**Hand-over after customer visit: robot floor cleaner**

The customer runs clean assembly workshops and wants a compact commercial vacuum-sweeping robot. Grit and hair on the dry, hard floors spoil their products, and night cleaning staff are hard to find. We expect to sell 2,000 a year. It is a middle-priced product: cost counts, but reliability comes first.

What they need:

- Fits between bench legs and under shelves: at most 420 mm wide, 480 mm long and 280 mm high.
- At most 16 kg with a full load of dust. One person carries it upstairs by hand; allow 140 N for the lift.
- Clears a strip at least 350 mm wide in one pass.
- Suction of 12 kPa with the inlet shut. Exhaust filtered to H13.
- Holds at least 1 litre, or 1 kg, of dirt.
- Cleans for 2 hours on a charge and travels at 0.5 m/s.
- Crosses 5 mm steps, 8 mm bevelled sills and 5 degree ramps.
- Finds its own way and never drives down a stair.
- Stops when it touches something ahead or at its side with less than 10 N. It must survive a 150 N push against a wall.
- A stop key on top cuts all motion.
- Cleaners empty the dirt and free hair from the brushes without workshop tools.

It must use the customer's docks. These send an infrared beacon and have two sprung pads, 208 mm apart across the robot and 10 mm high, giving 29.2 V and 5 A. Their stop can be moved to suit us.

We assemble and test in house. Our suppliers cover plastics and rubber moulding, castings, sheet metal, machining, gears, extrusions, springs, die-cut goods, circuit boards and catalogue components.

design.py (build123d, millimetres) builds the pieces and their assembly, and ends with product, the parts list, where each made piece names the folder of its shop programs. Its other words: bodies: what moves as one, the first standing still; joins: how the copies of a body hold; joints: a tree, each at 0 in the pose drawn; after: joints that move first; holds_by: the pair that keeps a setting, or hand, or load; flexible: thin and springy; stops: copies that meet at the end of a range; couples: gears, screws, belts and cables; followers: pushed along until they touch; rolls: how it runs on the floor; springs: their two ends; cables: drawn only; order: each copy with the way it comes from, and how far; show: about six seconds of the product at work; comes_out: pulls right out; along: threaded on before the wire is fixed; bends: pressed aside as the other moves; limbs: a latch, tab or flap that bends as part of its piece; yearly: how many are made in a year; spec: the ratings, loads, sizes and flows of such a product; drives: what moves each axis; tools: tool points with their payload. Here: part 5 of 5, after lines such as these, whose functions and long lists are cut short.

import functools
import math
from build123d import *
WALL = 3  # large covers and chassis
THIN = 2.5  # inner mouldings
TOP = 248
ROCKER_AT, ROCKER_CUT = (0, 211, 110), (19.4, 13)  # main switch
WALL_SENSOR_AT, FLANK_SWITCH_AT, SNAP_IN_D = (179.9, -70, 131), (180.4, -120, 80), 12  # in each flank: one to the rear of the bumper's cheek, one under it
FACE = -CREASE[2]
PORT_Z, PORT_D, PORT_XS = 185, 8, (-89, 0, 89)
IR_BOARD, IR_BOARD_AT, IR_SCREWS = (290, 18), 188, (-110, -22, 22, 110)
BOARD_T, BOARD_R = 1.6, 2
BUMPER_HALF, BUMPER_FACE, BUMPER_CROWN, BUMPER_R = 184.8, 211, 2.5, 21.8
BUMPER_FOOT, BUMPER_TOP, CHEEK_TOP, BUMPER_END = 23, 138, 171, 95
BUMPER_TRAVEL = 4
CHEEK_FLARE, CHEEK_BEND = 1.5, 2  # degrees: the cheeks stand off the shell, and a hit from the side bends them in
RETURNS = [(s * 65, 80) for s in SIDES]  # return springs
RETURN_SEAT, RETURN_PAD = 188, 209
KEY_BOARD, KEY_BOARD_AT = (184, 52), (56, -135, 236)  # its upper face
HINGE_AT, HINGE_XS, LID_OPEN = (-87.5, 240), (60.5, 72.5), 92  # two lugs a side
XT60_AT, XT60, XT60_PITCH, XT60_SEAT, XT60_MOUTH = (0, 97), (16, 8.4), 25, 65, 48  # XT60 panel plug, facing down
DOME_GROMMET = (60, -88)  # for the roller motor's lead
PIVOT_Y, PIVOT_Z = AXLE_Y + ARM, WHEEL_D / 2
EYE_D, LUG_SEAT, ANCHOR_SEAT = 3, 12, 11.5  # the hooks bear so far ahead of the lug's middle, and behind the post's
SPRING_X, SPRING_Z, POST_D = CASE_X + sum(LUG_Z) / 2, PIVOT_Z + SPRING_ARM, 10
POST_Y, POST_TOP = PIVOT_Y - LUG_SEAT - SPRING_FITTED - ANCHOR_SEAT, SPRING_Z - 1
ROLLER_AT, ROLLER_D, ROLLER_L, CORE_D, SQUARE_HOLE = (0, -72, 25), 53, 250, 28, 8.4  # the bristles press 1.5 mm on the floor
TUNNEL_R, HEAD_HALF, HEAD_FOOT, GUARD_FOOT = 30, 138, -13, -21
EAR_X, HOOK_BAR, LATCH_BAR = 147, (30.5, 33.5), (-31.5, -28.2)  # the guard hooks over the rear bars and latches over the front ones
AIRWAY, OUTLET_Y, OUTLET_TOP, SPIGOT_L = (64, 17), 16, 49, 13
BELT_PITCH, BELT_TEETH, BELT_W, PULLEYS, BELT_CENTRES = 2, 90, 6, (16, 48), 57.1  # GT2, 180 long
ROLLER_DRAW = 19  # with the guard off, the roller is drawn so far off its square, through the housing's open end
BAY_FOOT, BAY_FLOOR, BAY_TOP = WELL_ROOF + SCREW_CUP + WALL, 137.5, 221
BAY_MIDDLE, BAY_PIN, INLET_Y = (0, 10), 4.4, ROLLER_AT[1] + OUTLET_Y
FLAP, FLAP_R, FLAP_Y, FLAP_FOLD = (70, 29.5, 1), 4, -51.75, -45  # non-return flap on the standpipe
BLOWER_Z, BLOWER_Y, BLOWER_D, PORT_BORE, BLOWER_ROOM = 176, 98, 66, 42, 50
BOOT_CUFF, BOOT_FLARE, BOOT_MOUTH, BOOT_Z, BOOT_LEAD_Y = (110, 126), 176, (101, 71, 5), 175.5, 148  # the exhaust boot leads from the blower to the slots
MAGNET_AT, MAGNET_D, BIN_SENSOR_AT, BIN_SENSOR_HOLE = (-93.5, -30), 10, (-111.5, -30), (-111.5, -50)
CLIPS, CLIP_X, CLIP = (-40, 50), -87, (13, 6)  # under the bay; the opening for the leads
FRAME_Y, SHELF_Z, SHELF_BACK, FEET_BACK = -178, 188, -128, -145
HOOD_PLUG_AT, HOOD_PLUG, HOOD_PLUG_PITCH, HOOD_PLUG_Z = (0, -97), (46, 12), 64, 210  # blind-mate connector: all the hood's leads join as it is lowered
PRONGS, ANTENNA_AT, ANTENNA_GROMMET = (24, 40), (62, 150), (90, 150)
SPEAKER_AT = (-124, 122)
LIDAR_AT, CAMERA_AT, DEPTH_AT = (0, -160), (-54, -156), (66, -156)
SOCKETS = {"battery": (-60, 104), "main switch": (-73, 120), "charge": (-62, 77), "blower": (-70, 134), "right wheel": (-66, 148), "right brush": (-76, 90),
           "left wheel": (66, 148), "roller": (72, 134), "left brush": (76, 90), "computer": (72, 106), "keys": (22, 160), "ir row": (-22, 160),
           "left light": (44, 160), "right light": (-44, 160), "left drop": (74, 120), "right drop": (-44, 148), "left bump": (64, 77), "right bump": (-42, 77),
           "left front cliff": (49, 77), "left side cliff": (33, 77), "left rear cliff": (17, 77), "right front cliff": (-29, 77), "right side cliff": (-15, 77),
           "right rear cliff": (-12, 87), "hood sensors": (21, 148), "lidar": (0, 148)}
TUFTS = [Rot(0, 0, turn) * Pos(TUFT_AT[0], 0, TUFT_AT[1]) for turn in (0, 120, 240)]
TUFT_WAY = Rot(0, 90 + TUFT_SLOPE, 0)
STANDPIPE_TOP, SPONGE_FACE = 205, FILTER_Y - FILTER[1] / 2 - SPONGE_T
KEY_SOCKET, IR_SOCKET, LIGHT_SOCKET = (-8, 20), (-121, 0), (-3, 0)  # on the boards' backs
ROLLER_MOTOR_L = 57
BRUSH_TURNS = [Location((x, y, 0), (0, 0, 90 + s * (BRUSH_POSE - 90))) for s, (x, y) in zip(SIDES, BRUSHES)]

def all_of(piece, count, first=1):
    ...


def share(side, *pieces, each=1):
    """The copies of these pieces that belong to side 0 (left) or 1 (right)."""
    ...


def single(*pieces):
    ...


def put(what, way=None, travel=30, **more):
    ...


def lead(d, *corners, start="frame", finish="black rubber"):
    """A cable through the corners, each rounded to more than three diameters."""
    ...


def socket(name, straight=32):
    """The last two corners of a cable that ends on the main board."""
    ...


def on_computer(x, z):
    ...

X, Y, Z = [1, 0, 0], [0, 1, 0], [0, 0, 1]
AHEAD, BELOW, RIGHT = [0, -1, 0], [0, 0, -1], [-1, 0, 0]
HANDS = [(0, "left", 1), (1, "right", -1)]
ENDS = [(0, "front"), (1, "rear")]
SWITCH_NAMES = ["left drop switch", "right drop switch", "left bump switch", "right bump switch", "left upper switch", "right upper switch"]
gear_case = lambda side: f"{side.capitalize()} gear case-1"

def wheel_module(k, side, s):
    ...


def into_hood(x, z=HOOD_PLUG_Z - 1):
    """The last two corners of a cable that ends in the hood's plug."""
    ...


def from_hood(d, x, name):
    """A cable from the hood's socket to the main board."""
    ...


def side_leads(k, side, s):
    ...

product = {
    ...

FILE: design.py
    "followers": [{"joint": name, "between": [f"Switch lever-{k + 1}", pusher], "toward": -1}
                  for k, (name, pusher) in enumerate(zip(SWITCH_NAMES, (gear_case("left"), gear_case("right"), *["Bumper-1"] * 4)))]
                 + [{"joint": f"{side} flank switch", "between": [f"Flank plunger-{k + 1}", f"{side} cheek"], "toward": -1} for k, side, _ in HANDS],
    "bends": [["Duct-1", "Head housing-1"], ["Duct tie-1", "Head housing-1"]],  # the tied cuff rides with the head, and the folds take the stroke
    "limbs": [
        {"name": "flap", "of": "Inlet flap-1", "box": [[-FLAP[0], -FLAP[1], -1], [FLAP[0], FLAP_FOLD - FLAP_Y, 2]], "at": [0, FLAP_FOLD, STANDPIPE_TOP + FLAP[2]], "axis": RIGHT, "range": [0, 70]},
        *[{"name": f"{side} cheek", "of": "Bumper-1", "box": [[s * BUMPER_HALF - 5, 0, BUMPER_END - 5], [s * BUMPER_HALF + 5, TOP, BUMPER_FACE - BUMPER_R]],
           "at": [s * (BUMPER_HALF - THIN / 2), BUMPER_R - BUMPER_FACE, FLANK_SWITCH_AT[2]], "axis": [0, 0, s], "range": [0, CHEEK_BEND]} for _, side, s in HANDS],
    ],
    "springs": [
        *[{"copy": f"Wheel spring-{k + 1}", "from": ["frame", [s * SPRING_X, POST_Y + ANCHOR_SEAT, SPRING_Z]], "to": [f"{side} arm", [s * SPRING_X, PIVOT_Y - LUG_SEAT, SPRING_Z]]} for k, side, s in HANDS],
        *[{"copy": f"Bumper spring-{k + 1}", "from": ["frame", [x, -RETURN_SEAT, z]], "to": ["bumper", [x, -RETURN_PAD, z]]} for k, (x, z) in enumerate(RETURNS)],
    ],
    "drives": [
        *[{"joint": f"{side} wheel", "by": share(k, "Wheel motor", "Wheel motor shaft"), "rated": 1.9, "peak": 3, "speed": 570} for k, side, _ in HANDS],
        *[{"joint": f"{side} brush", "by": share(k, "Brush motor", "Brush shaft"), "rated": 0.18, "peak": 0.3, "speed": 1100} for k, side, _ in HANDS],
        {"joint": "roller", "by": single("Roller motor", "Roller motor shaft"), "rated": 0.2, "peak": 0.33, "speed": 8000},
        {"joint": "blower", "by": single("Blower", "Impeller"), "rated": 0.03, "peak": 0.04, "speed": 180000},
        {"joint": "lidar", "by": single("Lidar", "Lidar turret"), "rated": 0.002, "peak": 0.004, "speed": 3600},
    ],
    "tools": [{"on": "Bin-1", "at": [0, 0, BLOWER_Z], "payload_kg": 1}],
    "rolls": {"along": AHEAD, "wheels": [*[[f"{side} wheel", f"Tyre-{k + 1}"] for k, side, _ in HANDS], ["front castor", "Castor wheel-1"]]},

    # Rails: battery 25.6 V ("battery", through the XT60 pair), 15 A fuse, 2 milliohm shunt -> relay K1 -> motor rail, 13 A peak.
    #   From the shunt also: slow 2 A fuse -> main switch -> logic rail (100 uF and a clamp diode) -> 5 V 3 A step-down -> 3.3 V.
    #   The charging contacts feed the battery at 29.2 V, 5 A through two diodes side by side and the shunt, and are dead off the dock.
    #   An INA228 on the shunt counts the charge that goes in and out, for the gauge; each full charge sets its count anew.
    #   The stop key opens the normally closed contact of a changeover microswitch. The key, a break in its loop or a reset of the controller clears the latch that holds K1,
    #   which cuts wheels, brushes and blower. The same latch holds the lidar's 5 V switch. The wheel drivers' electronics stay on the logic rail (0.5 A fuse, 0.1 A), and keep the windings shorted until the wheels are armed again.
    #   The motor rail is precharged before K1 closes, and measured, which shows a welded contact.
    # Motor rail, each branch on its own fuse: wheel motors (own drivers; 2.3 A peak each; electronics' supply, speed, direction, brake and encoder lines; cables "wheel"),
    #   blower (own driver, 5 A; speed in and out; "blower"), roller motor (low-side switch with shunt, 2.5 A peak; "roller"),
    #   side brushes (low-side switches with shunts, cut off at 0.5 A; "brush"). There are no holding brakes: shorted windings let the robot creep about 20 mm/s on a 5 degree ramp.
    # 5 V: computer ("computer"), which feeds cameras and speaker; lidar, through its own switch ("lidar"; its data go on through the computer's cable); light boards ("light"), IR row ("ir row").
    # 3.3 V: six cliff sensors ("cliff"), bin sensor and two wall sensors ("hood sensors"), key board ("keys").
    # Controller inputs: on each side two normally closed bumper switches in series ("bump"), both flank switches in one such loop ("hood sensors"), wheel-drop switches ("drop"), both keys.
    # Blower, main switch, keys, bin sensor, wall sensors and flank switches lie in the hood, and reach the board through its blind-mate plug and socket.
    # On the main board only plugs with a like pin-out have the same series and count of ways; spare ways key the "charge", "main switch" and "light" plugs.
    # Each cable is sheathed and ends in a keyed plug or push-on receptacles; those on the boards, and the spare length by which a module is drawn out to unplug it, are left out
    "cables": [
        *[cable for hand in HANDS for cable in side_leads(*hand)],
        lead(6, (*XT60_AT, XT60_SEAT + 7), (*XT60_AT, 129), (-73, XT60_AT[1], 129), (-73, -60, 129), (-60, -100, 104), *socket("battery"), finish="red rubber"),
        lead(3.5, (0, ROCKER_AT[1] - 20, ROCKER_AT[2]), (0, 165, ROCKER_AT[2]), (CLIP_X + 3.5, 116, 130), (CLIP_X + 3.5, -92, 130), (CLIP_X + 5, -104, 200), (-56, -116, HOOD_PLUG_Z), *into_hood(-8)),
        lead(5, (-25, BOOT_LEAD_Y, BLOWER_Z), (CLIP_X - 3, BOOT_LEAD_Y, BLOWER_Z), (CLIP_X - 3, BOOT_LEAD_Y, 130), (CLIP_X - 3, -98, 130), (CLIP_X, -114, HOOD_PLUG_Z - 1), *into_hood(-14)),
        lead(2, (BIN_SENSOR_AT[0], BIN_SENSOR_AT[1] - 11.5, BAY_TOP + 4), (*BIN_SENSOR_HOLE, BAY_TOP + 4), (*BIN_SENSOR_HOLE, 176), (-122, -84, 176), (-118, -112, HOOD_PLUG_Z + 2), *into_hood(-3)),
        lead(3.5, (KEY_BOARD_AT[0] + KEY_SOCKET[0], KEY_BOARD_AT[1] + KEY_SOCKET[1], KEY_BOARD_AT[2] - BOARD_T), (KEY_BOARD_AT[0] + KEY_SOCKET[0], KEY_BOARD_AT[1] + KEY_SOCKET[1], HOOD_PLUG_Z + 2), *into_hood(10)),
        from_hood(5, -16, "blower"), from_hood(3.5, -8, "main switch"), from_hood(3.5, 16, "keys"), from_hood(3, 8, "hood sensors"),
        lead(4, (HEAD_HALF - ROLLER_MOTOR_L - 3, ROLLER_AT[1], ROLLER_AT[2] + BELT_CENTRES), (DOME_GROMMET[0], ROLLER_AT[1], ROLLER_AT[2] + BELT_CENTRES), (*DOME_GROMMET, 98), (*DOME_GROMMET, SOCKETS["roller"][1]),
             *socket("roller", 26), start="head"),
        lead(3.5, (IR_SOCKET[0], BOARD_T - IR_BOARD_AT, PORT_Z), (IR_SOCKET[0], -148, PORT_Z), (-100, -136, 170), *socket("ir row")),
        lead(3.5, *socket("computer")[::-1], *on_computer(-22, -16)),
        lead(3, (LIDAR_AT[0], LIDAR_AT[1] + 19, SHELF_Z + 12), (LIDAR_AT[0], -116, SHELF_Z + 12), (LIDAR_AT[0], -116, 160), *socket("lidar")),
        lead(3, (CAMERA_AT[0], CAMERA_AT[1] + 12, SHELF_Z + 12), (CAMERA_AT[0], -120, SHELF_Z + 12), (CAMERA_AT[0], -120, 176), *on_computer(-9, 25)),
        lead(3.5, (DEPTH_AT[0] + 10, DEPTH_AT[1] + 12, SHELF_Z + 27), (DEPTH_AT[0] + 10, -126, SHELF_Z + 27), (DEPTH_AT[0] + 10, -124, 178), *on_computer(9, 25)),
        lead(2, (SPEAKER_AT[0], FRAME_Y + 16, SPEAKER_AT[1]), (SPEAKER_AT[0], -128, SPEAKER_AT[1]), (-100, -122, 141), *on_computer(-22, 2)),
        lead(1.2, (ANTENNA_AT[0] + 22, WALL + 0.7 - FACE, ANTENNA_AT[1]), (ANTENNA_GROMMET[0], WALL + 2 - FACE, ANTENNA_GROMMET[1]), (ANTENNA_GROMMET[0], -140, ANTENNA_GROMMET[1]), *on_computer(22, 8)),
    ],
    "order": [
        *[step for hand in HANDS for step in wheel_module(*hand)],
        {"group": "drive spindle", "steps": [put("Drive spindle-1"), put(["Roller bearing-1", "Roller bearing ring-1"], X, 40)]},  # pressed by the inner ring
        {"group": "roller drive", "steps": [
            put("Belt case-1"), put("@drive spindle", RIGHT, 50), put(["Roller bearing-2", "Roller bearing ring-2"], X),  # the first by its outer ring, the second by both rings at once
            put(single("Roller motor", "Roller motor shaft"), RIGHT), put(all_of("Roller motor screw", 2), X), put("Motor pulley-1", X), put("Roller pulley-1", X),
            put("Set screw-1", AHEAD), put("Belt-1", in_place="wound"),  # the set screw has thread-locker; with the motor slid in, the endless belt goes round the large pulley and over the small one's flange
            put("Belt cover-1", X), put(all_of("Belt cover screw", 2), X)]},
        {"group": "bearing cap", "steps": [put("Idle spindle-1"), put(["Roller bearing-3", "Roller bearing ring-3"], RIGHT), put("Bearing cap-1", RIGHT)]},
        {"group": "roller", "steps": [
            put("Roller core-1"), put(all_of("Vane", 2), X, 260), put(all_of("Bristle strip", 2), X, 260), put("Roller end-1", X), put("Roller end-2", RIGHT), put("@bearing cap", RIGHT)]},
        {"group": "guard", "steps": [put("Roller guard-1"), put("Floor lip-1", [0, 1, -1])]},
        {"group": "duct", "steps": [put("Duct-1"), *[put(ring, BELOW, 60) for ring in all_of("Duct ring", 3)[::-1]]]},
        {"group": "head", "steps": [
            put("Head housing-1"), put("@roller drive", X, 80), put(all_of("Belt case screw", 2), X), put("@roller", path=[[-ROLLER_DRAW, 0, 0], [0, 0, -60]]),
            put("@guard", turn={"at": [0, ROLLER_AT[1] + HOOK_BAR[0], ROLLER_AT[2] + HEAD_FOOT], "axis": X, "angle": 20}, path=[[0, -6, -2], [0, 0, -30]]),
            put("@duct", Z), put("Duct tie-1", in_place="tied"), put("Float pin-1", X, 80), put("Float pin-2", RIGHT, 80), put("Pivot bracket-1", path=[[4, 0, 0], [0, 0, -40]]),
            put("Pivot bracket-2", path=[[-4, 0, 0], [0, 0, -40]])]},
        {"group": "face", "steps": [
            put("Front panel-1"), put("Window-1", [0, 4, -1]), put(all_of("Light guide", 2), [0, 4, -1]), put(all_of("Port lens", 3) + all_of("Emitter lens", 4), Y), put("Tab-1", [0, -3, 4]), put("Antenna-1", Y),
            put(single("IR board") + all_of("Light board", 2), Y), put(all_of("Face board screw", 8), Y), put(all_of("Bumper spring", 2), AHEAD), put("Bumper-1", AHEAD, 130),
            put(all_of("Bumper screw", 4), Y, 110)]},
        {"group": "nose", "steps": [
            put("Sensor frame-1"), put(all_of("Clinch nut", 4), Z), put(all_of("Standoff", 10), AHEAD), put("Antenna grommet-1", Y),
            *[step for k, _, s in HANDS for step in (put(share(4 + k, "Microswitch", "Switch lever"), AHEAD), put(share(k, "Upper switch screw", each=2), [-s, 0, 0]))],
            put("Hood socket-1", Z), put(all_of("Hood socket screw", 2), Z), put("Speaker-1", AHEAD), put(all_of("Speaker screw", 2), AHEAD),
            put(single("Lidar", "Lidar turret"), Z), put(single("Camera", "Depth camera"), Z), put(all_of("Optics screw", 6), path=[[0, 0, -15], [0, 50, 0]]), put("@face", AHEAD, 130),
            put(all_of("Panel screw", 4), Y, 110), put(single("Main board", "Computer"), Y, 110), put(all_of("Board screw", 10), Y, 110)]},
        {"group": "bin lid", "steps": [put("Bin lid-1"), put("Magnet-1", Z), put("Bin gasket-1", BELOW)]},
        {"group": "filter", "steps": [put("Filter-1"), put("Filter seal-1", Y)]},
        {"group": "bin", "steps": [put("Bin-1"), put("Inlet flap-1", Z), put("@filter", Z, 100), put("Foam filter-1", Z, 100), put("@bin lid", Z, 50)]},
        {"group": "lid", "steps": [
            put("Lid-1"), put("Handle-1", Z), put("Handle pin-1", X, 130), put("Handle pin-2", RIGHT, 130), put(single("Lock barrel", "Lock plug"), Z),
            put("Lock nut-1", BELOW), put("Lock cam-1", BELOW), put("Cam washer-1", BELOW), put("Cam screw-1", BELOW)]},
        {"group": "strip", "steps": [
            put("Control strip-1"), put("Name plate-1", Z), put(single("Gauge lens", "Stop key", "Start key"), BELOW), put("Key board-1", BELOW), put(all_of("Key board screw", 6), BELOW)]},
        {"group": "blower", "steps": [put(single("Blower", "Impeller")), put(all_of("Grommet", 3), Y)]},
        {"group": "hood", "steps": [
            put("Bin bay-1"), put(all_of("Bay insert", 4) + all_of("Cable clip", 2), BELOW), put("Inlet seal-1", Z, 120), put("Port seal-1", path=[[0, -20, 0], [0, 0, 120]]), put("Port seal-2", Y, 120), put("Bin sensor-1", Z),
            put("@blower", Y, 120), put(all_of("Blower screw", 3), Y, 120), put("Exhaust boot-1", Y, 80), put("Boot tie-1", in_place="tied"),
            put("Hood plug-1", BELOW), put(all_of("Hood plug screw", 2), BELOW), put("@bin", Z, 120),
            put("@lid", path=[[0, -12, 0], [0, 0, 40]]), *[put(share(k, "Hinge pin", "Hinge barrel"), [s, 0, 0], 120) for k, _, s in HANDS],
            put("Shell-1", Y, 430), put(all_of("Shell screw", 6), BELOW, 220), put(single("Main switch", "Main switch rocker"), Y),
            *[put(share(k, *parts), [s, 0, 0]) for k, _, s in HANDS for parts in (["Wall sensor"], ["Flank switch", "Flank plunger"])],
            put("@strip", Z, 40), put(all_of("Strip screw", 4), BELOW, 220)]},
        *[{"group": f"{side} brush hub", "steps": [put(share(k, "Side brush")), *[put(copy, [round(v, 3) for v in Plane(BRUSH_TURNS[k] * tuft * TUFT_WAY).z_dir], 10)
                                                                               for copy, tuft in zip(share(k, "Bristle tuft", each=3), TUFTS)]]} for k, side, _ in HANDS],
        *[{"group": f"{end} castor", "steps": [put(share(k, "Castor head", "Castor fork", "Castor wheel")), *[put(share(k, piece), Z) for piece in ("Castor plate", "Castor washer", "Castor nut")]]} for k, end in ENDS],
        put("Chassis-1"), put(all_of("Module insert", 6), BELOW), put("Dome grommet-1", Z), put("Battery pad-1", BELOW, 120), *[put(share(k, "Wire saddle", each=2), [s, 0, 0]) for k, _, s in HANDS],
        put("@front castor", BELOW, 70), put("@rear castor", BELOW, 70), put(all_of("Castor screw", 8), BELOW, 70),
        *[put(share(k, "Brush motor", "Brush shaft"), Z, 120) for k in (0, 1)], put(all_of("Brush motor screw", 6), BELOW),
        put(all_of("Cliff sensor", 6), Z, 110), put(all_of("Cliff screw", 6), Z, 110), put("Battery inlet-1", Z, 90), put(all_of("Inlet screw", 2), Z, 90),
        *[put(share(k, "Microswitch", "Switch lever"), Z, 110) for k in (2, 3)], put(all_of("Switch screw", 4, 5), Z, 110),
        put(all_of("Charging contact", 2), BELOW), put(all_of("Ring terminal", 2), Z, 110), put(all_of("Contact screw", 2), Z, 110),
        put("@left module", BELOW, 130), put("@right module", BELOW, 130), put(all_of("Module screw", 6), BELOW),
        put("@head", BELOW, 140), put(all_of("Bracket screw", 4), BELOW),  # the duct's soft flange is drawn up through the bridge
        put("@nose", Z, 130), put(all_of("Frame screw", 4), BELOW),
        put("@hood", Z, 240), put(all_of("Bay screw", 4), BELOW, 140),
        put("Battery-1", BELOW, 130), put("Battery plate-1", BELOW), put(all_of("Battery screw", 4), BELOW), put("Battery plug-1", BELOW, 50),
        put("Bottom cover-1", BELOW), put(all_of("Cover screw", 9), BELOW, 40), put(["@left brush hub", "@right brush hub"], BELOW), put(all_of("Brush screw", 2), BELOW),
    ],
    "show": [
        {"light": True, "seconds": 0.2},
        {"move": {"flap": 70}, "seconds": 0.1},
        {"move": {"roll": 400, "roller": 2160, "left brush": 1080, "right brush": 1080, "blower": 3600, "lidar": 1440}, "seconds": 2.2, "steady": True},
        {"move": {"bumper": BUMPER_TRAVEL}, "seconds": 0.2},
        {"move": {"roll": 250, "bumper": 0, "front swivel": 180, "rear swivel": 180, "head": 5}, "seconds": 1},
        {"move": {"left cheek": CHEEK_BEND}, "seconds": 0.2},
        {"move": {"lock": 90, "head": 0, "flap": 0, "left cheek": 0}, "seconds": 0.4},
        {"move": {"lid": LID_OPEN}, "seconds": 0.8},
        {"move": {"bin": 100}, "seconds": 0.7},
        {"move": {"bin": 0}, "seconds": 0.5},
        {"move": {"lid": 0}, "seconds": 0.6},
    ],
    "spec": {
        "size": [375, 430, 250], "grams": 14000,
        "volts": 25.6, "watts": 170, "run_hours": 2,
        "flows": [{"of": "air", "bar": 0.12, "in": [0, INLET_Y, ROLLER_AT[2] + OUTLET_TOP - 8], "out": [0, BLOWER_Y - 6, BLOWER_Z], "open": {"flap": 70}, "bore": AIRWAY[1] - 2}],
        "loads": [{"on": "Handle-1", "newtons": 140, "way": Z}, {"on": "Bumper-1", "newtons": 150, "way": Y}],  # carried with a full bin; pushed at a wall
    },
}
